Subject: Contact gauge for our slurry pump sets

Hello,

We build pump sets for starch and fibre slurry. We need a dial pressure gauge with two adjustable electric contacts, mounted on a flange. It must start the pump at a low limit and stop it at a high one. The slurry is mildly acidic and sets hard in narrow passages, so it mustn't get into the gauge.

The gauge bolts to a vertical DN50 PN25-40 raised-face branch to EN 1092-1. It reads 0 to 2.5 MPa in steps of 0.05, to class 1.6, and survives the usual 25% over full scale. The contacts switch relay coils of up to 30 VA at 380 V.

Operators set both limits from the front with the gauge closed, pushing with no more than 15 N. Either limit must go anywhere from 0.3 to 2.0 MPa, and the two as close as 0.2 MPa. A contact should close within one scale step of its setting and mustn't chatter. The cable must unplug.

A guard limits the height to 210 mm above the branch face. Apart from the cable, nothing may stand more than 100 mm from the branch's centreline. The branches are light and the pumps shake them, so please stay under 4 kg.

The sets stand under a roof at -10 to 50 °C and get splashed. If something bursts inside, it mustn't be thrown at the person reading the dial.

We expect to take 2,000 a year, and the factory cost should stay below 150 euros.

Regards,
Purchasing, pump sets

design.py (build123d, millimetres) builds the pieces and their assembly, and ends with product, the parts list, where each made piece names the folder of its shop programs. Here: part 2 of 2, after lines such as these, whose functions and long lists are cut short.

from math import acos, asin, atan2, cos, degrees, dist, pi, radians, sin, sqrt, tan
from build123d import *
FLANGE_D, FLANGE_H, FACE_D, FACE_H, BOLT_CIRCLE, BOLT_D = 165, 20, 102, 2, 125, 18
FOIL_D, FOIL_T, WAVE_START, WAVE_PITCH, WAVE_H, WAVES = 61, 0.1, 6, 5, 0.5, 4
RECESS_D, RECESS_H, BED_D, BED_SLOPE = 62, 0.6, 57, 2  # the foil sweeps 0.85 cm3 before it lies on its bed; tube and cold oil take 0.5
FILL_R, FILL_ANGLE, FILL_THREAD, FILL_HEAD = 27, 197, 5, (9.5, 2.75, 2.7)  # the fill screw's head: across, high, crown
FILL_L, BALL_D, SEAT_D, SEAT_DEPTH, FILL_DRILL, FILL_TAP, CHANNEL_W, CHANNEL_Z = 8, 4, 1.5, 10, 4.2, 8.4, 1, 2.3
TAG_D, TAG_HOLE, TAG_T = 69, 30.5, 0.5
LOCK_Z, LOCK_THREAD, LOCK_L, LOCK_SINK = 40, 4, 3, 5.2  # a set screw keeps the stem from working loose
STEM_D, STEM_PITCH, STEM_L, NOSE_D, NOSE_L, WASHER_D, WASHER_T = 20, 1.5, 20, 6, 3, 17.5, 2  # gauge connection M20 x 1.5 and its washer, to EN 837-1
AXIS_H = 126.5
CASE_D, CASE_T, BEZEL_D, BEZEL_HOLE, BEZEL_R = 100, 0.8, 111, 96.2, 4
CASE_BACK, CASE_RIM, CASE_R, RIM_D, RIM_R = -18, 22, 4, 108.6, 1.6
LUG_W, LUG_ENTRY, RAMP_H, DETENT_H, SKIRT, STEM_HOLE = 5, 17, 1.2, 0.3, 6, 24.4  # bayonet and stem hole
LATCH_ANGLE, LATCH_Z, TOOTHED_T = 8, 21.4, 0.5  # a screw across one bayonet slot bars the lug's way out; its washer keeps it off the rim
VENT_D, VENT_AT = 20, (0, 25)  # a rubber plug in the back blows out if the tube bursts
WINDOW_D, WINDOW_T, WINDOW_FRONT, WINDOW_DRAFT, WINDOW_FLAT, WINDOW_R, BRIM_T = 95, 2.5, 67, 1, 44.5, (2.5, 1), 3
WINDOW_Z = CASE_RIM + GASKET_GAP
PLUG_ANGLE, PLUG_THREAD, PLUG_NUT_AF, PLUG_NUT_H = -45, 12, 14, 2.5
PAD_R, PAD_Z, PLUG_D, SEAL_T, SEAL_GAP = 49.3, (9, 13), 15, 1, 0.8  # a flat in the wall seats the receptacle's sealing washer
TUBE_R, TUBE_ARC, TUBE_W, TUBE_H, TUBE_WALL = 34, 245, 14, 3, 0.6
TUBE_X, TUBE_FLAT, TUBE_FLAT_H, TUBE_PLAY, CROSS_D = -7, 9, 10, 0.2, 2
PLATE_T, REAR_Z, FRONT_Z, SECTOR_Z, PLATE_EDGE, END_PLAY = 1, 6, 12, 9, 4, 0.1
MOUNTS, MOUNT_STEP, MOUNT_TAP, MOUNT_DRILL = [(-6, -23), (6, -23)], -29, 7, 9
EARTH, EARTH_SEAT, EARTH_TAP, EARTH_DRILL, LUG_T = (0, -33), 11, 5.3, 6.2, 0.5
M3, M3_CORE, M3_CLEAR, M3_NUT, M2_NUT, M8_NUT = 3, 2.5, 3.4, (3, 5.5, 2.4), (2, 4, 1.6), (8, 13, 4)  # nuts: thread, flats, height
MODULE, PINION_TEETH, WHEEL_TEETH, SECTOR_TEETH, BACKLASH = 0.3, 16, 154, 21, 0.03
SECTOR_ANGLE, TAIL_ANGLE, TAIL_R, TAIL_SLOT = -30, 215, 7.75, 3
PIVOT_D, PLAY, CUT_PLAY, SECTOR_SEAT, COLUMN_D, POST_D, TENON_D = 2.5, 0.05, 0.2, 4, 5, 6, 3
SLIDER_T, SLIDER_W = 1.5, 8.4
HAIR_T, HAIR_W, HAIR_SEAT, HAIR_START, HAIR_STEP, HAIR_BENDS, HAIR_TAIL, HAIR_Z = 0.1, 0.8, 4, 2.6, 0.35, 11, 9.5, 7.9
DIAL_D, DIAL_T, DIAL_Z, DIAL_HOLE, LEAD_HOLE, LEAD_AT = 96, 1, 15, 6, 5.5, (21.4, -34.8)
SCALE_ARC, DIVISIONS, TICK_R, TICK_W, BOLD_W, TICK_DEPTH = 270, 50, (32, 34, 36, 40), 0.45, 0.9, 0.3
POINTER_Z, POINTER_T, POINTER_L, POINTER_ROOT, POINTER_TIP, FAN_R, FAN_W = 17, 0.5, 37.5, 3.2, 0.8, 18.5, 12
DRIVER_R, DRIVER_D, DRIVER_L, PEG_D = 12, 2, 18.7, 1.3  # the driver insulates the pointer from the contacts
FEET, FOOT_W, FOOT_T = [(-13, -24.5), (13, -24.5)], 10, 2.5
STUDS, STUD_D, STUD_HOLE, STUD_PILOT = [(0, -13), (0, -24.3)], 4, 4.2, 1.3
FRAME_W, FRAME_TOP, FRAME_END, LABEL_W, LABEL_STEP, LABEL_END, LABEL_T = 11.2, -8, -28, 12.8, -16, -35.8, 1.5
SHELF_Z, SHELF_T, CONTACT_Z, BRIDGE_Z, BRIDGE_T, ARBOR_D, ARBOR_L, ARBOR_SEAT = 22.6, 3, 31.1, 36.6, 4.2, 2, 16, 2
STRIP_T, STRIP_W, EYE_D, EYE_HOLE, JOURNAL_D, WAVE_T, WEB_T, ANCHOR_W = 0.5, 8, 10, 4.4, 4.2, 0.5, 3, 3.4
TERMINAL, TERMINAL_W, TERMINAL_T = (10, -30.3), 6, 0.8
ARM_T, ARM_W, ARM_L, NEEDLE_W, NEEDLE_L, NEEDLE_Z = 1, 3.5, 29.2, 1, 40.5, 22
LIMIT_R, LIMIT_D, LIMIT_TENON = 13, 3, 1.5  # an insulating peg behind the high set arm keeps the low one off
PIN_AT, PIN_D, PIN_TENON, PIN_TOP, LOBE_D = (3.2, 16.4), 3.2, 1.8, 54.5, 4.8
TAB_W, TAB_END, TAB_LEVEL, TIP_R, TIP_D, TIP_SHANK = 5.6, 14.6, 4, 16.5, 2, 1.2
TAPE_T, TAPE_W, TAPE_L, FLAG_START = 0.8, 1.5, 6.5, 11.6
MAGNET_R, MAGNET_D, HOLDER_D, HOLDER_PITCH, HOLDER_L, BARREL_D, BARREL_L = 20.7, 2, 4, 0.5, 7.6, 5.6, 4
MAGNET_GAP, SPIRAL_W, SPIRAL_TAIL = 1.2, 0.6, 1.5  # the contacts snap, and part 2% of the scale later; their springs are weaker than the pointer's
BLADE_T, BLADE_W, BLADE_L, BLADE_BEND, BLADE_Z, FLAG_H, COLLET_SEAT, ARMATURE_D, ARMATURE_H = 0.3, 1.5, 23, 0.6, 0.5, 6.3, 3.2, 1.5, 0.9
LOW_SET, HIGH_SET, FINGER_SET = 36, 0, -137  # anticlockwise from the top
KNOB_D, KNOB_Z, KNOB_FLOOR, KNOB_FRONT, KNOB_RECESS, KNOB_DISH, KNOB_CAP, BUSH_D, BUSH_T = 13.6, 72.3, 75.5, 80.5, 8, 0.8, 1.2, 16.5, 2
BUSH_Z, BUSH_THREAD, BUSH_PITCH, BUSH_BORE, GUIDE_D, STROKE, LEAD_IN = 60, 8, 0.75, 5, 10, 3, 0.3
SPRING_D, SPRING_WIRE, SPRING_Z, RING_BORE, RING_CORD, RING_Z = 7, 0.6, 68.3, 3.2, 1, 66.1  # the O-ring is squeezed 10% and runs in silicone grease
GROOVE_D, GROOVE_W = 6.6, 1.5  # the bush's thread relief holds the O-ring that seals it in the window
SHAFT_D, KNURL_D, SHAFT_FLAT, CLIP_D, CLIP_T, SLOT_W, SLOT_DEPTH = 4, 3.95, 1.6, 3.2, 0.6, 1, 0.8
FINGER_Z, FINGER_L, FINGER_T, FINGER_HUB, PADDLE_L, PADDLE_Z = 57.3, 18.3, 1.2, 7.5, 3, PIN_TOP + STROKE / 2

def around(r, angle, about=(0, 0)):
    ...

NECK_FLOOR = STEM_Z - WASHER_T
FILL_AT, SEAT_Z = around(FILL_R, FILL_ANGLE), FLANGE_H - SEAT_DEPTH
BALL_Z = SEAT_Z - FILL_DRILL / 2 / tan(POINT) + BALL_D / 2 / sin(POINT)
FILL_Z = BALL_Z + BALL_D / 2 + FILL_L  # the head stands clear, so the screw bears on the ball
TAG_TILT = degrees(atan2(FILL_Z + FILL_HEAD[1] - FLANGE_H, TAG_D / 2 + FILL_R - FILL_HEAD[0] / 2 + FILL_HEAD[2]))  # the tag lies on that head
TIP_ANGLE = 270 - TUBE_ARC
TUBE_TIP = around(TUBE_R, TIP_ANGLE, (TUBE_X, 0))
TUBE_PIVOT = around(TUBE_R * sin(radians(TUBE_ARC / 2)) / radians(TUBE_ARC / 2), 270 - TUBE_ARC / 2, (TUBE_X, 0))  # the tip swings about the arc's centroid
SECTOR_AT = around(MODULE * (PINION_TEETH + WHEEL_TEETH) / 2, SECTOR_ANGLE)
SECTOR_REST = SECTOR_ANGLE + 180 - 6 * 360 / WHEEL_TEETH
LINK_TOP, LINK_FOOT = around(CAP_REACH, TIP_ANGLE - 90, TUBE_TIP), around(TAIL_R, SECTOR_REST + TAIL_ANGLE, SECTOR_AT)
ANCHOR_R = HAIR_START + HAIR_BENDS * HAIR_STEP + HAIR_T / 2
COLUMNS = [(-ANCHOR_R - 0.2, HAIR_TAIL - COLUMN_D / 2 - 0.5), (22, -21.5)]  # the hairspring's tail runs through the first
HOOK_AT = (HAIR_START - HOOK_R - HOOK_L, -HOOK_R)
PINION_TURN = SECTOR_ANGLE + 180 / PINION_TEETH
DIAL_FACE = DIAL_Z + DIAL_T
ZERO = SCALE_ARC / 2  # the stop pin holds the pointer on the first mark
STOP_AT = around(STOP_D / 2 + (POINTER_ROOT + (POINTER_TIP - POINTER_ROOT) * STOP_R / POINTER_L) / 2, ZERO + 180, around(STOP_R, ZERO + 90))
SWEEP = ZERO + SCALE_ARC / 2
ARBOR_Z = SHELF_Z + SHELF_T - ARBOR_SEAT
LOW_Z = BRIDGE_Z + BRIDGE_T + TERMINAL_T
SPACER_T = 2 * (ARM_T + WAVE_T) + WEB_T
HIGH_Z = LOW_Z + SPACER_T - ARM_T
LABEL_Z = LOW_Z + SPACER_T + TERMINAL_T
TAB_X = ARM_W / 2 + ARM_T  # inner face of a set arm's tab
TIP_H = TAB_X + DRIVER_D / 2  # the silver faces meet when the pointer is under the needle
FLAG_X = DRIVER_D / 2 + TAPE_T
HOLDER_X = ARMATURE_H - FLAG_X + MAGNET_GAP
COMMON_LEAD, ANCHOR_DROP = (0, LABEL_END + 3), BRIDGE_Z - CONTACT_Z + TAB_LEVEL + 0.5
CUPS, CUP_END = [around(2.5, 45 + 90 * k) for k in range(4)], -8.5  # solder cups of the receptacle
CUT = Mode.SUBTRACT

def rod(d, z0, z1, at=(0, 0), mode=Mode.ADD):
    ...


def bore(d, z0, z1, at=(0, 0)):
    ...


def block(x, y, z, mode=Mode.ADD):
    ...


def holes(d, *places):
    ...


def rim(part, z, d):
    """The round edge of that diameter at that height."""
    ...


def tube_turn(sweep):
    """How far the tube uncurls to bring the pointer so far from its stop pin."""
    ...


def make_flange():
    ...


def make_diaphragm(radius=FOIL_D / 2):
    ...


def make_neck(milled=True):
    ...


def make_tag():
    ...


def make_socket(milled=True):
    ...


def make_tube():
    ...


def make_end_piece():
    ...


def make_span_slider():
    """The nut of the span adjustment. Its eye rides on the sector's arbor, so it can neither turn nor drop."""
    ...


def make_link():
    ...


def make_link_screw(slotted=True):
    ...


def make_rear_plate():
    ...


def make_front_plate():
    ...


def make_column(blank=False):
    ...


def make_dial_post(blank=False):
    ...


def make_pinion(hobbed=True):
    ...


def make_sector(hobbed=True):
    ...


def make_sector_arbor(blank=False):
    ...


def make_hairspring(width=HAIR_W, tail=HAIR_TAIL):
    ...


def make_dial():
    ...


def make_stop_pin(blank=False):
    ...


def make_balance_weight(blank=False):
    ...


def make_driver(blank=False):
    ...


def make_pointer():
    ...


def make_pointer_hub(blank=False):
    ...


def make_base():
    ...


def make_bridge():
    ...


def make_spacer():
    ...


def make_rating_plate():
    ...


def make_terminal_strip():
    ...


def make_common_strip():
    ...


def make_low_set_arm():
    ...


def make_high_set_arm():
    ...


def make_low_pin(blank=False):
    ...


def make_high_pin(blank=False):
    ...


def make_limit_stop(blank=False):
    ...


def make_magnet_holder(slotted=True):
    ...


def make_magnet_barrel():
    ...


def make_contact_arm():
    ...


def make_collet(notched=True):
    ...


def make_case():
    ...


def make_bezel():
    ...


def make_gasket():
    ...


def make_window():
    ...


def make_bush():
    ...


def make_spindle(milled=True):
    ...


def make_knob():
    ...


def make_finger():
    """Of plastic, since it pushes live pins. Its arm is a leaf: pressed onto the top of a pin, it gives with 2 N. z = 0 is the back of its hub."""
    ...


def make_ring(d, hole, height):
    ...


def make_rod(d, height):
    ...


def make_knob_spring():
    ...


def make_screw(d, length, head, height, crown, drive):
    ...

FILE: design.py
def make_nut(d, flats, height):
    with BuildPart() as nut:
        with BuildSketch():
            RegularPolygon(flats / 2, 6, major_radius=False)
            holes(d, (0, 0))
        extrude(amount=height)
    return nut.part


def make_set_screw():
    with BuildPart() as screw:
        rod(LOCK_THREAD, -LOCK_L, 0)
        chamfer(screw.edges().filter_by(GeomType.CIRCLE), 0.45)
        with BuildSketch():
            RegularPolygon(1, 6, major_radius=False)
        extrude(amount=-1.5, mode=CUT)
    return screw.part


def make_contact():
    with BuildPart() as contact:
        rod(TIP_D, 0, TIP_H)
        fillet(rim(contact, TIP_H, TIP_D), 0.5)
        rod(TIP_SHANK - PLAY, -ARM_T, 0)
    return contact.part


def make_tape():
    with BuildPart() as tape:
        block((-TAPE_T, 0), (0, TAPE_L), (-TAPE_W / 2, TAPE_W / 2))
    return tape.part


def make_armature():
    with BuildPart() as rivet:
        with BuildSketch(Plane.XZ):
            with BuildLine():
                Polyline((1.3, 0), (ARMATURE_D / 2, 0), (ARMATURE_D / 2, -BLADE_T), (1.3, -BLADE_T))
                TangentArc((0, ARMATURE_H), (1.3, 0), tangent=(1, 0))
                TangentArc((0, -BLADE_T - ARMATURE_H), (1.3, -BLADE_T), tangent=(1, 0))
                Line((0, ARMATURE_H), (0, -BLADE_T - ARMATURE_H))
            make_face()
        revolve(axis=Axis.Z)
    return rivet.part


def make_grommet():
    with BuildPart() as grommet:
        rod(LEAD_HOLE + 1.5, -0.8, DIAL_T + 0.8)
        fillet(grommet.edges().filter_by(GeomType.CIRCLE), 0.5)
        bore(LEAD_HOLE + 2, 0, DIAL_T)
        rod(LEAD_HOLE, 0, DIAL_T)
        bore(LEAD_HOLE - 1.5, -1, DIAL_T + 1)
    return grommet.part


def make_blow_out_plug():
    with BuildPart() as plug:
        rod(VENT_D + 4, -1.5, 0)
        rod(VENT_D, 0, CASE_T)
        rod(VENT_D + 1.5, CASE_T, CASE_T + 1.5)
        fillet(rim(plug, -1.5, VENT_D + 4), 1)
        chamfer(rim(plug, CASE_T + 1.5, VENT_D + 1.5), 1)
        bore(VENT_D - 3, 0, CASE_T + 1.5)
    return plug.part


def make_solder_tag():
    with BuildPart() as tag:
        with BuildSketch():
            Circle(3)
            SlotCenterPoint((-3.5, 0), (0, 0), 3)
            holes(3.2, (0, 0))
        extrude(amount=LUG_T)
    return tag.part


def make_clip():
    with BuildPart() as clip:
        add(make_ring(7, CLIP_D, CLIP_T))
        block((0, 4), (-1.35, 1.35), (0, CLIP_T), CUT)
    return clip.part


def make_receptacle():
    with BuildPart() as receptacle:
        rod(PLUG_THREAD, -5.5, 8)
        rod(PLUG_D, 0, 1.5)
        bore(9.5, 2, 8)
        for cup in CUPS:
            rod(1.6, CUP_END, -5.5, cup)
    return receptacle.part


def make_plug():
    with BuildPart() as plug:
        for d, z0, z1 in ((16, 2.5, 10), (11, 10, 21.3), (12.5, 21.3, 25.6), (10, 25.6, 28.7), (8.5, 28.7, 33.4)):
            rod(d, z0, z1)
        chamfer(rim(plug, 10, 16) + rim(plug, 21.3, 12.5) + rim(plug, 25.6, 12.5), 0.5)
        with BuildSketch(Plane.XY.offset(29.2)):  # cable clamp
            RectangleRounded(4, 13.4, 1)
        extrude(amount=4.2)
        with Locations(*[Location((-2, y, 31.3), (0, -90, 0)) for y in (-5, 5)]):
            add(make_screw(2, 4, 3.5, 1.5, 0.7, "cross"))
        bore(PLUG_THREAD, 2.5, 8)
        rod(9.3, 2.5, 8)
        bore(5.5, 26, 34)
    return plug.part


HEAD = Pos(Z=AXIS_H) * Rot(X=90)
FLIP = Rot(Y=180)


def at(z, place=(0, 0), turn=0):
    return HEAD * Pos(*place, z) * Rot(Z=turn)


def point(z, place=(0, 0)):
    return list(at(z, place).position)


def on_tab(side, x, r):
    """A place on a set arm's tab or a contact arm's flag; z points away from the pointer."""
    return at(CONTACT_Z - side * TAB_LEVEL) * Rot(Z=HIGH_SET if side > 0 else LOW_SET) * Location((side * x, r, 0), (0, side * 90, 0))


if __name__ == "__main__":
    outlet = at(0, around(PAD_R + SEAL_GAP, PLUG_ANGLE), PLUG_ANGLE) * Rot(Y=90)
    latch = at(LATCH_Z, around(BEZEL_D / 2, LATCH_ANGLE), LATCH_ANGLE) * Rot(Y=90)
    blades = [at(CONTACT_Z, turn=LOW_SET), at(CONTACT_Z, turn=ZERO) * FLIP]
    coils = [at(HAIR_Z) * Rot(X=180), at(CONTACT_Z + TAB_LEVEL, turn=90) * Rot(X=180), at(CONTACT_Z - TAB_LEVEL, turn=90)]
    collets = [at(CONTACT_Z, turn=90), at(CONTACT_Z, turn=-90) * FLIP]
    terminals = [((-TERMINAL[0], TERMINAL[1]), LOW_Z), (TERMINAL, LABEL_Z)]
    pan_screw = {length: make_screw(M3, length, 5.6, 2.4, 1.3, "cross") for length in (4, 6, 10)}
    assembly = Compound(children=[
        Pos() * make_flange(),  # Flange-1
        Pos(Z=RECESS_H - FOIL_T / 2) * make_diaphragm(),  # Diaphragm-1
        Pos() * make_neck(),  # Neck-1
        Rot(Z=FILL_ANGLE) * Location((-TAG_D / 2, 0, FLANGE_H), (0, -TAG_TILT, 0)) * Pos(X=TAG_D / 2) * make_tag(),  # Tag disc-1
        Pos(Z=NECK_FLOOR) * make_ring(WASHER_D, NOSE_D + 0.2, WASHER_T),  # Stem washer-1
        Pos() * make_socket(),  # Socket-1
        Location((0, -STEM_D / 2 - LOCK_L, LOCK_Z), (90, 0, 0)) * make_set_screw(),  # Lock screw-1
        Pos(*FILL_AT, BALL_Z) * Sphere(BALL_D / 2),  # Fill ball-1
        Pos(*FILL_AT, FILL_Z) * make_screw(FILL_THREAD, FILL_L, *FILL_HEAD, "socket"),  # Fill screw-1
        at(0, (TUBE_X, 0)) * make_tube(),  # Bourdon tube-1
        at(0, TUBE_TIP, TIP_ANGLE) * make_end_piece(),  # End piece-1

        at(SECTOR_Z + PLATE_T + END_PLAY, LINK_FOOT, degrees(atan2(LINK_TOP[1] - LINK_FOOT[1], LINK_TOP[0] - LINK_FOOT[0]))) * make_link(),  # Link-1
        *[at(SECTOR_Z + PLATE_T, pin) * make_link_screw() for pin in (LINK_TOP, LINK_FOOT)],  # Link screw
        at(SECTOR_Z - M2_NUT[2], LINK_TOP) * make_nut(*M2_NUT),  # Link nut-1
        at(SECTOR_Z - SLIDER_T, LINK_FOOT, SECTOR_REST + TAIL_ANGLE) * make_span_slider(),  # Span slider-1
        at(REAR_Z) * make_rear_plate(),  # Rear plate-1
        at(FRONT_Z) * make_front_plate(),  # Front plate-1
        *[at(0, column) * make_column() for column in COLUMNS],  # Column
        *[at(0, foot) * make_dial_post() for foot in FEET],  # Dial post
        *[at(REAR_Z + PLATE_T, mount) * pan_screw[6] for mount in MOUNTS],  # Movement screw
        at(0, turn=PINION_TURN) * make_pinion(),  # Pinion-1
        at(SECTOR_Z, SECTOR_AT, SECTOR_REST) * make_sector(),  # Sector-1
        at(0, SECTOR_AT) * make_sector_arbor(),  # Sector arbor-1
        coils[0] * make_hairspring(),  # Hairspring-1
        *[coil * make_hairspring(SPIRAL_W, SPIRAL_TAIL) for coil in coils[1:]],  # Contact spring
        at(DIAL_Z) * make_dial(),  # Dial-1
        at(DIAL_Z, LEAD_AT) * make_grommet(),  # Grommet-1
        at(EARTH_SEAT, EARTH) * make_ring(6, 3.2, DIAL_Z - EARTH_SEAT),  # Earth spacer-1
        at(DIAL_FACE, EARTH) * make_solder_tag(),  # Earth tag-1
        at(DIAL_FACE + LUG_T, EARTH) * pan_screw[10],  # Earth screw-1

        at(DIAL_FACE, STOP_AT) * make_stop_pin(),  # Stop pin-1
        at(POINTER_Z, turn=ZERO) * make_pointer(),  # Pointer-1
        at(POINTER_Z) * make_pointer_hub(),  # Pointer hub-1
        at(POINTER_Z + POINTER_T, around(DRIVER_R, ZERO + 90)) * make_driver(),  # Driver-1
        at(POINTER_Z + POINTER_T, around(DRIVER_R, ZERO - 90)) * make_balance_weight(),  # Balance weight-1
        HEAD * make_base(),  # Contact base-1
        *[at(DIAL_FACE + FOOT_T, foot) * make_screw(3, 8, 5.7, 1.65, 1.6, "socket") for foot in FEET],  # Foot screw
        at(ARBOR_Z) * make_rod(ARBOR_D, ARBOR_L),  # Contact arbor-1
        *[place * make_collet() for place in collets],  # Collet
        *[blade * make_contact_arm() for blade in blades],  # Contact arm
        *[blade * Pos(FLAG_X, FLAG_START, TAB_LEVEL) * make_tape() for blade in blades],  # Moving contact
        *[on_tab(side, TAB_X, TIP_R) * FLIP * make_contact() for side in (-1, 1)],  # Fixed contact
        *[blade * Location((FLAG_X, MAGNET_R, TAB_LEVEL), (0, -90, 0)) * make_armature() for blade in blades],  # Armature
        at(BRIDGE_Z) * make_common_strip(),  # Common strip-1
        at(BRIDGE_Z) * make_bridge(),  # Bridge-1
        at(LOW_Z - TERMINAL_T / 2) * FLIP * make_terminal_strip(),  # Terminal strip-1
        at(LABEL_Z - TERMINAL_T / 2) * make_terminal_strip(),  # Terminal strip-2
        *[at(z, place) * pan_screw[4] for place, z in terminals],  # Terminal screw
        *[at(z - TERMINAL_T - M3_NUT[2], place) * make_nut(*M3_NUT) for place, z in terminals],  # Terminal nut
        at(LOW_Z, turn=LOW_SET) * make_low_set_arm(),  # Low set arm-1
        at(HIGH_Z, turn=HIGH_SET) * make_high_set_arm(),  # High set arm-1
        at(LOW_Z + ARM_T, turn=LOW_SET) * Pos(-PIN_AT[0], PIN_AT[1]) * make_low_pin(),  # Low setting pin-1
        at(HIGH_Z + ARM_T, turn=HIGH_SET) * Pos(*PIN_AT) * make_high_pin(),  # High setting pin-1
        at(HIGH_Z, around(LIMIT_R, HIGH_SET + 90)) * FLIP * make_limit_stop(),  # Limit stop-1
        *[on_tab(side, TAB_X + ARM_T, MAGNET_R) * make_magnet_barrel() for side in (-1, 1)],  # Magnet barrel
        *[on_tab(side, HOLDER_X, MAGNET_R) * make_magnet_holder() for side in (-1, 1)],  # Magnet holder
        *[on_tab(side, HOLDER_X, MAGNET_R) * make_rod(MAGNET_D, MAGNET_D) for side in (-1, 1)],  # Magnet
        *[at(z) * make_ring(9, 4.3, WAVE_T) for z in (LOW_Z + ARM_T, HIGH_Z - WAVE_T)],  # Wave washer
        at(LOW_Z + SPACER_T / 2) * make_spacer(),  # Spacer-1
        at(LABEL_Z) * make_rating_plate(),  # Rating plate-1
        *[at(LABEL_Z + LABEL_T, stud) * make_screw(1.6, 6, 3.2, 1, 0.5, "slot") for stud in STUDS],  # Plate screw
        HEAD * make_case(),  # Case-1
        at(CASE_BACK, VENT_AT) * make_blow_out_plug(),  # Blow-out plug-1
        at(CASE_RIM) * make_gasket(),  # Gasket-1
        at(WINDOW_Z) * make_window(),  # Window-1
        HEAD * make_bezel(),  # Bezel-1
        latch * make_nut(*M3_NUT),  # Bezel nut-1
        latch * Pos(Z=M3_NUT[2]) * make_ring(6, 3.2, TOOTHED_T),  # Bezel washer-1
        latch * Pos(Z=M3_NUT[2] + TOOTHED_T) * pan_screw[4],  # Bezel screw-1
        HEAD * make_bush(),  # Bush-1
        at(WINDOW_FRONT - GROOVE_W / 2) * Torus((GROOVE_D + RING_CORD) / 2, RING_CORD / 2),  # Bush O-ring-1
        at(WINDOW_FRONT - WINDOW_T - M8_NUT[2]) * make_nut(*M8_NUT),  # Bush nut-1
        at(0, turn=FINGER_SET) * make_spindle(),  # Spindle-1
        at(RING_Z) * Torus((RING_BORE + RING_CORD) / 2, RING_CORD / 2),  # O-ring-1
        at(SPRING_Z) * make_knob_spring(),  # Knob spring-1
        HEAD * make_knob(),  # Knob-1
        at(FINGER_Z, turn=FINGER_SET) * make_finger(),  # Finger-1
        at(FINGER_Z - CLIP_T, turn=FINGER_SET) * make_clip(),  # Clip-1
        outlet * make_receptacle(),  # Receptacle-1
        outlet * Pos(Z=-SEAL_GAP) * make_ring(PLUG_D, PLUG_THREAD, SEAL_T),  # Receptacle seal-1
        outlet * Pos(Z=-SEAL_GAP - CASE_T - PLUG_NUT_H) * make_nut(PLUG_THREAD, PLUG_NUT_AF, PLUG_NUT_H),  # Receptacle nut-1
        outlet * make_plug(),  # Plug-1
    ])

    FRONT, BACK, UP, DOWN = [0, -1, 0], [0, 1, 0], [0, 0, 1], [0, 0, -1]
    OVERRUN = SWEEP + 5.1  # beyond full scale the pointer lands on the base's foot
    ARM_STOP = degrees(atan2(FRAME_W / 2, FRAME_TOP) - asin(ARM_W / 2 / dist((0, 0), (FRAME_W / 2, FRAME_TOP))))
    ARM_GAP = degrees(asin((ARM_W + LIMIT_D) / 2 / LIMIT_R))
    TILT = 22  # the stem goes into the case aslant

    def made(names, material, finish, **more):
        return {name: {"folder": name.lower().replace(" ", "_"), "material": material, "finish": finish, **more} for name in names.split(", ")}

    def thread(male, d, pitch, z0, z1):
        return {"male": male, "d": d, "pitch": pitch, "from": [0, 0, z0], "to": [0, 0, z1]}

    def way(place):
        return list(place.z_axis.direction)

    def put(names, direction=FRONT, travel=40, **more):
        return {"put": [name if name[0] == "@" or name[-1].isdigit() else name + "-1" for name in names.split(", ")], "from": direction, "travel": travel, **more}

    def group(name, first, *steps):
        return {"group": name, "steps": [{"put": put(first)["put"]}, *steps]}

    def hinge(name, place=(0, 0), z=0, on="frame", **more):
        """Clockwise from the front."""
        return {"name": name, "type": "hinge", "on": on, "moves": name, "at": point(z, place), "axis": BACK, **more}

    def spiral(copy, coil, tail, body):
        """From the end of its tail to the tip of its hook."""
        return {"copy": copy, "from": ["frame", list((coil * Pos(-ANCHOR_R, -tail)).position)], "to": [body, list((coil * Pos(*HOOK_AT)).position)]}

    def lead(colour, cup, *route):
        """From a solder cup of the receptacle through the dial to a terminal."""
        start = outlet * Pos(*CUPS[cup], CUP_END)
        hole = around(1.1, 135 - 90 * cup, LEAD_AT)
        through = [["frame", list(start.position), way(start * FLIP)], ["frame", point(DIAL_Z - 2, hole), FRONT], ["frame", point(DIAL_FACE + 1, hole), FRONT]]
        for before, (x, y, z), after in zip([(*hole, DIAL_FACE + 4), *route], route, [*route[1:], route[-1]]):
            heading = Vector(point(after[2], after[:2])) - Vector(point(before[2], before[:2]))
            through.append(["frame", point(z, (x, y)), list(heading.normalized())])
        return {"d": 1.4, "finish": colour + " plastic", "through": through}

    def contact_arm(k):
        return group(f"contact arm {k}", f"Contact arm-{k}", put(f"Collet-{k}", way(blades[k - 1])), put(f"Moving contact-{k}", way(blades[k - 1] * Rot(Y=-90)), 10),
                     put(f"Armature-{k}", way(blades[k - 1] * Rot(Y=-90)), 10), put(f"Contact spring-{k}", way(blades[k - 1])))

    def set_arm(name, k, side, *more):
        return group(f"{name} set arm".lower(), f"{name} set arm", put(f"{name} setting pin"), put(f"Fixed contact-{k}", way(on_tab(side, 0, 0) * FLIP), 10),
                     put(f"Magnet barrel-{k}", way(on_tab(side, 0, 0)), 10), put(f"Magnet holder-{k}", way(on_tab(side, 0, 0)), 12),
                     put(f"Magnet-{k}", way(on_tab(side, 0, 0) * FLIP), 10), *more)

    product = {
        "name": "Electric contact pressure gauge on a flanged diaphragm seal",
        "yearly": 2000,
        "pieces": {
            **made("Flange, Neck, Socket, End piece", "stainless steel 316", "stainless steel"),
            **made("Diaphragm, Bourdon tube", "stainless steel 316", "stainless steel", flexible=True),  # the tube is hard drawn, which the grade doesn't say
            **made("Tag disc, Case, Bezel, Link, Rear plate, Front plate, Sector, Span slider", "stainless steel 304", "stainless steel"),
            **made("Dial post", "stainless steel 304", "stainless steel", set=True),
            **made("Spindle", "stainless steel 303", "stainless steel"),
            **made("Hairspring, Contact spring", "phosphor bronze", "bronze", flexible=True),
            **made("Contact arm", "phosphor bronze", "nickel"),
            **made("Dial", "aluminium 5052-H32", "white paint"),
            **made("Pointer", "aluminium 5052-H32", "black paint"),
            **made("Column, Sector arbor, Stop pin, Pointer hub, Balance weight", "brass C260", "brass", set=True),
            **made("Low setting pin, High setting pin", "brass C260", "nickel", set=True),
            **made("Low set arm, High set arm, Terminal strip, Common strip", "brass C260", "nickel"),
            **made("Pinion, Collet, Link screw", "brass C360", "brass"),
            **made("Magnet holder, Magnet barrel", "brass C360", "nickel"),
            **made("Contact base, Bridge, Spacer, Bush, Knob", "PBT-GF30 V0", "black plastic"),
            **made("Driver, Limit stop", "PBT-GF30 V0", "black plastic", set=True),
            **made("Finger", "PC V0", "#c9c6b8 plastic"),
            **made("Rating plate", "phenolic laminate", "black plastic"),
            **made("Window", "PC", "clear"),
            **made("Gasket", "foam", "#2f4f9f rubber"),
            **made("Knob spring", "stainless steel 304", "stainless steel"),
            "Stem washer": {"bought": "EN 837-1 flat copper gauge washer 6.2 x 17.5 x 2", "material": "copper", "finish": "copper", "grams": 3.7},
            "Fill ball": {"bought": "BALL 4", "finish": "stainless steel"},
            "Fill screw": {"bought": "ISO7380 M5x8", "finish": "stainless steel"},
            "Lock screw": {"bought": "ISO4026 M4x3", "finish": "stainless steel"},
            "Link nut": {"bought": "ISO4032 M2", "finish": "stainless steel"},
            "Movement screw": {"bought": "ISO7045 M3x6", "finish": "stainless steel"},
            "Foot screw": {"bought": "ISO7380 M3x8", "finish": "stainless steel"},
            "Terminal screw": {"bought": "ISO7045 M3x4", "finish": "nickel"},
            "Terminal nut": {"bought": "ISO4032 M3", "finish": "nickel"},
            "Earth screw": {"bought": "ISO7045 M3x10", "finish": "stainless steel"},
            "Earth tag": {"bought": "toothed shakeproof solder tag M3", "material": "phosphor bronze", "finish": "nickel", "grams": 0.2},
            "Earth spacer": {"bought": "brass spacer 3.2 x 6 x 4", "material": "brass", "finish": "nickel", "grams": 0.7},
            "Plate screw": {"bought": "slotted pan-head thread-forming screw 1.6 x 6", "material": "steel", "finish": "nickel", "grams": 0.15, "threads": [thread(True, 1.6, -0.35, 0, -6)]},
            "Contact arbor": {"bought": "ISO2338 2x16", "finish": "stainless steel"},
            "Fixed contact": {"bought": "gold-flashed silver-nickel contact pin 2 x 3.75, 380 V 1 A", "material": "silver", "finish": "brass", "grams": 0.12},
            "Moving contact": {"bought": "gold-flashed silver-nickel contact tape 1.5 x 0.8 x 6.5, 380 V 1 A", "material": "silver", "finish": "brass", "grams": 0.06},
            "Armature": {"bought": "RIVET 1.5x0.3", "material": "soft iron"},
            "Magnet": {"bought": "MAGNET 2x2"},
            "Wave washer": {"bought": "wave spring washer 4.3 x 9 x 0.2, free height 1.2, 14 N at 0.5, dry", "material": "phosphor bronze", "finish": "bronze", "grams": 0.09, "flexible": True},
            "Grommet": {"bought": "rubber grommet 4 x 5.5 x 1", "material": "rubber NBR", "finish": "black rubber", "grams": 0.1},
            "Blow-out plug": {"bought": "blind rubber grommet 20 x 0.8", "material": "rubber NBR", "finish": "black rubber", "grams": 1.2},
            "Bush nut": {"bought": "ISO4035 M8x0.75", "finish": "nickel"},
            "O-ring": {"bought": "ORING 3.2x1", "material": "rubber NBR"},
            "Bush O-ring": {"bought": "ORING 6.5x1", "material": "rubber EPDM"},
            "Receptacle seal": {"bought": "flat rubber washer 12 x 15 x 1", "material": "rubber NBR", "finish": "black rubber", "grams": 0.1},
            "Clip": {"bought": "DIN6799 3.2"},
            "Bezel nut": {"bought": "ISO4032 M3", "finish": "stainless steel"},
            "Bezel screw": {"bought": "ISO7045 M3x4", "finish": "stainless steel"},
            "Bezel washer": {"bought": "toothed lock washer 3.2 x 6, 0.5 as squeezed", "material": "stainless steel 304", "finish": "stainless steel", "grams": 0.08},
            "Receptacle": {"bought": "4-pole circular panel receptacle M12, 400 V 5 A", "material": "zinc", "finish": "nickel", "grams": 6,
                           "threads": [thread(True, PLUG_THREAD, 1, 0, -5.5), thread(True, PLUG_THREAD, 1, 1.5, 8)]},
            "Receptacle nut": {"bought": "panel nut M12 x 1, 14 across flats", "material": "brass", "finish": "nickel", "grams": 1, "threads": [thread(False, PLUG_THREAD, 1, 0, PLUG_NUT_H)]},
            "Plug": {"bought": "4-pole circular cable plug M12 with cable clamp, 400 V 5 A", "material": "zinc", "finish": "nickel", "grams": 11,
                     "threads": [thread(False, PLUG_THREAD, 1, 2.5, 8)]},
        },
        "bodies": {
            "frame": ["Flange-1"],
            "tube": ["End piece-1", "Link screw-1", "Link nut-1"],
            "link": ["Link-1"],
            "sector": ["Sector-1", "Sector arbor-1", "Link screw-2", "Span slider-1"],
            "pointer": ["Pinion-1", "Pointer hub-1", "Pointer-1", "Driver-1", "Balance weight-1"],
            "low contact": ["Contact arm-1", "Collet-1", "Moving contact-1", "Armature-1"],
            "high contact": ["Contact arm-2", "Collet-2", "Moving contact-2", "Armature-2"],
            "low limit": ["Low set arm-1", "Low setting pin-1", "Fixed contact-1", "Magnet barrel-1", "Magnet holder-1", "Magnet-1"],
            "high limit": ["High set arm-1", "High setting pin-1", "Limit stop-1", "Fixed contact-2", "Magnet barrel-2", "Magnet holder-2", "Magnet-2"],
            "knob": ["Spindle-1", "Knob-1", "Finger-1", "Clip-1", "O-ring-1"],
        },
        "joins": [  # the screws and nuts in the case are locked with lacquer, which isn't listed
            ["Diaphragm-1", "Flange-1", "weld"],  # laser, round the rim
            ["Neck-1", "Flange-1", "weld"], ["Socket-1", "Case-1", "weld"], ["Bezel nut-1", "Bezel-1", "weld"],  # TIG
            ["Bourdon tube-1", "Socket-1", "weld"], ["Bourdon tube-1", "End piece-1", "weld"],  # laser
            *[[f"Column-{k}", plate, "stake"] for k in (1, 2) for plate in ("Rear plate-1", "Front plate-1")],
            *[[f"Dial post-{k}", "Rear plate-1", "stake"] for k in (1, 2)],
            ["Sector arbor-1", "Sector-1", "stake"], ["Stop pin-1", "Dial-1", "stake"],
            ["Pointer hub-1", "Pointer-1", "stake"], ["Driver-1", "Pointer-1", "stake"], ["Pinion-1", "Pointer hub-1", "press"],
            ["Balance weight-1", "Pointer-1", "stake"], ["Limit stop-1", "High set arm-1", "stake"],
            ["Hairspring-1", "Column-1", "solder"],  # each spiral's hook is soldered too, in pinion or collet
            *[join for k, name in ((1, "Low"), (2, "High")) for join in (
                [f"Collet-{k}", f"Contact arm-{k}", "solder"], [f"Moving contact-{k}", f"Contact arm-{k}", "solder"],
                [f"Contact spring-{k}", "Common strip-1", "solder"], [f"Magnet barrel-{k}", f"{name} set arm-1", "solder"],
                [f"Fixed contact-{k}", f"{name} set arm-1", "solder"], [f"{name} setting pin-1", f"{name} set arm-1", "stake"],
                [f"Magnet-{k}", f"Magnet holder-{k}", "glue"],
                [f"Magnet holder-{k}", f"Magnet barrel-{k}", "glue"])],  # the maker screws it in to set the snap, then locks it with lacquer
            ["Spindle-1", "Knob-1", "glue"], ["Tag disc-1", "Flange-1", "rests"], ["Tag disc-1", "Fill screw-1", "rests"],
        ],

        "joints": [
            hinge("tube", TUBE_PIVOT, axis=FRONT, range=[0, tube_turn(OVERRUN)], flexes="Bourdon tube-1", holds_by="load"),
            hinge("link", LINK_TOP, SECTOR_Z + PLATE_T, on="tube"),
            hinge("sector", SECTOR_AT, SECTOR_Z, axis=FRONT),  # the movement's pivots are oiled, and bear 0.3 MPa in use
            hinge("pointer", z=SECTOR_Z),
            # the contact arms have no stops of their own: their ranges cover what driver and set arms give them
            hinge("low contact", z=CONTACT_Z, range=[LOW_SET - ZERO, LOW_SET + SCALE_ARC / 2 + 7]),
            hinge("high contact", z=CONTACT_Z, range=[-7, SWEEP]),
            hinge("low limit", z=LOW_Z, range=[LOW_SET - ARM_STOP, LOW_SET + ARM_STOP - ARM_GAP], after={"high limit": HIGH_SET + ARM_STOP},
                  holds_by=["Wave washer-1", "Low set arm-1"]),
            hinge("high limit", z=HIGH_Z, range=[HIGH_SET - ARM_STOP + ARM_GAP, HIGH_SET + ARM_STOP], after={"low limit": LOW_SET - ARM_STOP},
                  holds_by=["Wave washer-2", "High set arm-1"]),
            hinge("knob", z=BUSH_Z, type="turn-slide", range=[0, STROKE]),
        ],
        "limbs": [{"name": "finger leaf", "of": "Finger-1", "box": [[-2, FINGER_HUB / 2, -STROKE], [2, FINGER_L + 1, STROKE]],
                   "at": point(FINGER_Z + FINGER_T / 2, around(FINGER_HUB / 2, FINGER_SET + 90)), "axis": way(at(0, turn=FINGER_SET) * Rot(Y=90)),
                   "range": [0, degrees(atan2(PIN_TOP + STROKE - PADDLE_Z, PIN_AT[1] - FINGER_HUB / 2))]}],
        "loops": [{"between": ["link", "sector"], "at": point(SECTOR_Z + PLATE_T, LINK_FOOT), "axis": BACK}],
        "couples": [{"follows": "pointer", "drive": "sector", "ratio": WHEEL_TEETH / PINION_TEETH, "between": ["Pinion-1", "Sector-1"]}],
        "followers": [{"joint": "low limit", "between": ["Low setting pin-1", "finger leaf"], "pushed": True},
                      {"joint": "high limit", "between": ["High setting pin-1", "finger leaf"], "pushed": True},
                      {"joint": "low contact", "between": ["Moving contact-1", "Driver-1", "Fixed contact-1"], "toward": -1},
                      {"joint": "high contact", "between": ["Moving contact-2", "Driver-1", "Fixed contact-2"], "toward": 1}],
        "stops": [{"joint": "pointer", "at": 0, "between": ["Pointer-1", "Stop pin-1"]},
                  {"joint": "tube", "at": tube_turn(OVERRUN), "between": ["Pointer-1", "Contact base-1"]},
                  {"joint": "low limit", "at": LOW_SET - ARM_STOP, "between": ["Low set arm-1", "Spacer-1"]},
                  {"joint": "high limit", "at": HIGH_SET + ARM_STOP, "between": ["High set arm-1", "Spacer-1"]},
                  {"joint": "low limit", "at": LOW_SET + ARM_STOP - ARM_GAP, "between": ["Low set arm-1", "Limit stop-1"]},
                  {"joint": "high limit", "at": HIGH_SET - ARM_STOP + ARM_GAP, "between": ["Limit stop-1", "Low set arm-1"]},
                  {"joint": "knob.slide", "at": STROKE, "between": ["Knob-1", "Bush-1"]},
                  {"joint": "knob.slide", "at": 0, "between": ["Finger-1", "Bush-1"]}],
        "springs": [{"copy": "Knob spring-1", "from": ["frame", point(SPRING_Z)], "to": ["knob", point(KNOB_FLOOR)]},
                    {"copy": "Bourdon tube-1", "from": ["frame", point(0, (TUBE_X, -TUBE_R))], "to": ["tube", point(0, TUBE_TIP)]},
                    spiral("Hairspring-1", coils[0], HAIR_TAIL, "pointer"),
                    spiral("Contact spring-1", coils[1], SPIRAL_TAIL, "low contact"), spiral("Contact spring-2", coils[2], SPIRAL_TAIL, "high contact")],

        "cables": [  # common, high, low and earth; the fuse, 1 A at most, is in the user's control circuit
            lead("red", 0, (14, -37.5, 22), (3.5, -41, 26), (-5, -41, 31), (-3, -37.5, 34.5), (*COMMON_LEAD, BRIDGE_Z - STRIP_T - 0.7)),
            lead("#1f9a80", 1, (14, -40.5, 20), (2, -42.5, 30), (-0.5, -40.5, 40), (4, -37, 46.5), (TERMINAL[0] - 1.5, TERMINAL[1] - 2.5, LABEL_Z + 0.7)),
            lead("yellow", 2, (12, -42, 18), (-2, -43.5, 20), (-14.5, -40.5, 27), (-18.5, -35.5, 36), (-TERMINAL[0] - 2.5, TERMINAL[1] - 1.5, LOW_Z + 0.7)),
            lead("black", 3, (10, -41, 17.5), (-9, -42, 17.5), (-17.5, -36.5, 18), (-17.5, -32.5, 19), (-13, -31.5, 19), (EARTH[0] - 6.5, EARTH[1], DIAL_FACE + LUG_T + 0.7)),
        ],
        "order": [
            {"put": ["Flange-1"]}, put("Neck", UP), put("Diaphragm", DOWN), put("Fill ball", UP), put("Fill screw", UP),  # shut for the seal's leak test
            put("Tag disc", UP), put("Stem washer", UP),
            group("sector", "Sector arbor", put("Sector"), put("Span slider", BACK), put("Link"), put("Link screw-2")),
            group("pinion", "Pinion", put("Hairspring-1", BACK), put("Column-1", UP, 10)),
            group("movement", "Rear plate", put("Column-2, Dial post-1, Dial post-2"), put("@pinion"), put("@sector"), put("Front plate")),
            group("element", "Socket", put("Bourdon tube", [-1, 0, 0], 90), put("End piece", way(at(0, turn=TIP_ANGLE) * Rot(X=90)), 15),
                  put("@movement"), put("Movement screw-1, Movement screw-2"), put("Link screw-1"), put("Link nut-1", BACK)),
            group("gauge", "Case",
                  {"put": ["@element"], "turn": {"at": point(STEM_HOLE / 2, (0, 0.5 - CASE_D / 2)), "axis": [1, 0, 0], "angle": TILT},
                   "path": [[0, -50 * sin(radians(TILT)), 50 * cos(radians(TILT))], [0, -70, 0]]},
                  put("Blow-out plug", BACK)),
            put("@gauge", UP), put("Lock screw"),  # the tag is then lifted, the port opened, and the oil drawn in by vacuum; it is no piece
            group("receptacle", "Receptacle", put("Receptacle seal", way(outlet * FLIP), 12)), put("@receptacle", way(outlet), 20),
            {"put": ["Receptacle nut-1"], "path": [list(Vector(way(outlet)) * -8), [0, -50, 0]]},
            group("dial", "Dial", put("Stop pin"), put("Grommet")), put("Earth spacer"), put("@dial"), put("Earth tag"), put("Earth screw"),
            group("pointer", "Pointer", put("Pointer hub", BACK), put("Driver, Balance weight")), put("@pointer"),
            contact_arm(1), contact_arm(2), set_arm("Low", 1, -1), set_arm("High", 2, 1, put("Limit stop", BACK)),
            group("low terminal", "Terminal strip-1", put("Terminal screw-1"), put("Terminal nut-1", BACK)),
            group("high terminal", "Terminal strip-2", put("Terminal screw-2"), put("Terminal nut-2", BACK)),
            group("contact unit", "Contact base", put("Contact arbor"), put("@contact arm 2"), put("@contact arm 1"), put("Common strip"), put("Bridge"),
                  put("@low terminal"), put("@low set arm"), put("Wave washer-1"), put("Spacer"), put("Wave washer-2"), put("@high set arm"),
                  put("@high terminal"), put("Rating plate"), put("Plate screw-1, Plate screw-2")),
            put("@contact unit"), put("Foot screw-1, Foot screw-2"),  # the high contact arm is held back as it passes the driver
            group("knob", "Spindle", put("O-ring", BACK), put("Knob"), put("Knob spring", BACK)),
            group("bush", "Bush", put("Bush O-ring", BACK)),
            group("window", "Window", put("@bush"), put("Bush nut", BACK), put("@knob"), put("Finger", BACK),
                  {"put": ["Clip-1"], "path": [list(Vector(way(at(0, turn=FINGER_SET) * Rot(Y=-90))) * 8), [0, 40, 0]]}),
            put("Gasket"), put("@window", travel=60),
            group("bezel", "Bezel", put("Bezel nut", way(latch), 10)),
            put("@bezel", travel=70, turn={"at": point(0), "axis": BACK, "angle": degrees(asin(2 * LUG_ENTRY / BEZEL_D))}),  # the gasket gives as the lugs pass their humps
            put("Bezel washer", way(latch), 12), put("Bezel screw", way(latch), 12),
            put("Plug", way(outlet), 20),
        ],
        "show": [
            {"move": {"knob.turn": -150}, "seconds": 0.6}, {"move": {"knob.slide": STROKE}, "seconds": 0.3},
            {"move": {"knob.turn": -80}, "seconds": 0.9}, {"move": {"knob.slide": 0}, "seconds": 0.3},
            *[{"move": {"tube": tube_turn(SWEEP) * (1 - abs(k) / 5)}, "seconds": 0.4, "steady": True} for k in range(-4, 6)],
        ],
        "spec": {
            "size": [FLANGE_D, FLANGE_D, AXIS_H + BEZEL_D / 2], "grams": 3600, "volts": 380, "watts": 30,  # what the contacts switch, 30 VA; the gauge takes none
            "mates": [["Flange-1", f"PCD {BOLT_CIRCLE}"]],
            "loads": [*[{"in": name, "bar": 31.25} for name in ("Bourdon tube-1", "Socket-1", "Neck-1")], {"on": "Knob-1", "newtons": 50, "way": BACK}],
            "flows": [{"of": "silicone oil", "bar": 25, "in": [0, 0, CHANNEL_Z + 1], "out": point(0, around(TUBE_R, TIP_ANGLE + 5, (TUBE_X, 0))), "bore": SEAT_D}],
            "work": [{"drive": "tube", "by": "fluid", "out": "pointer", "travel": SWEEP}],
        },
    }
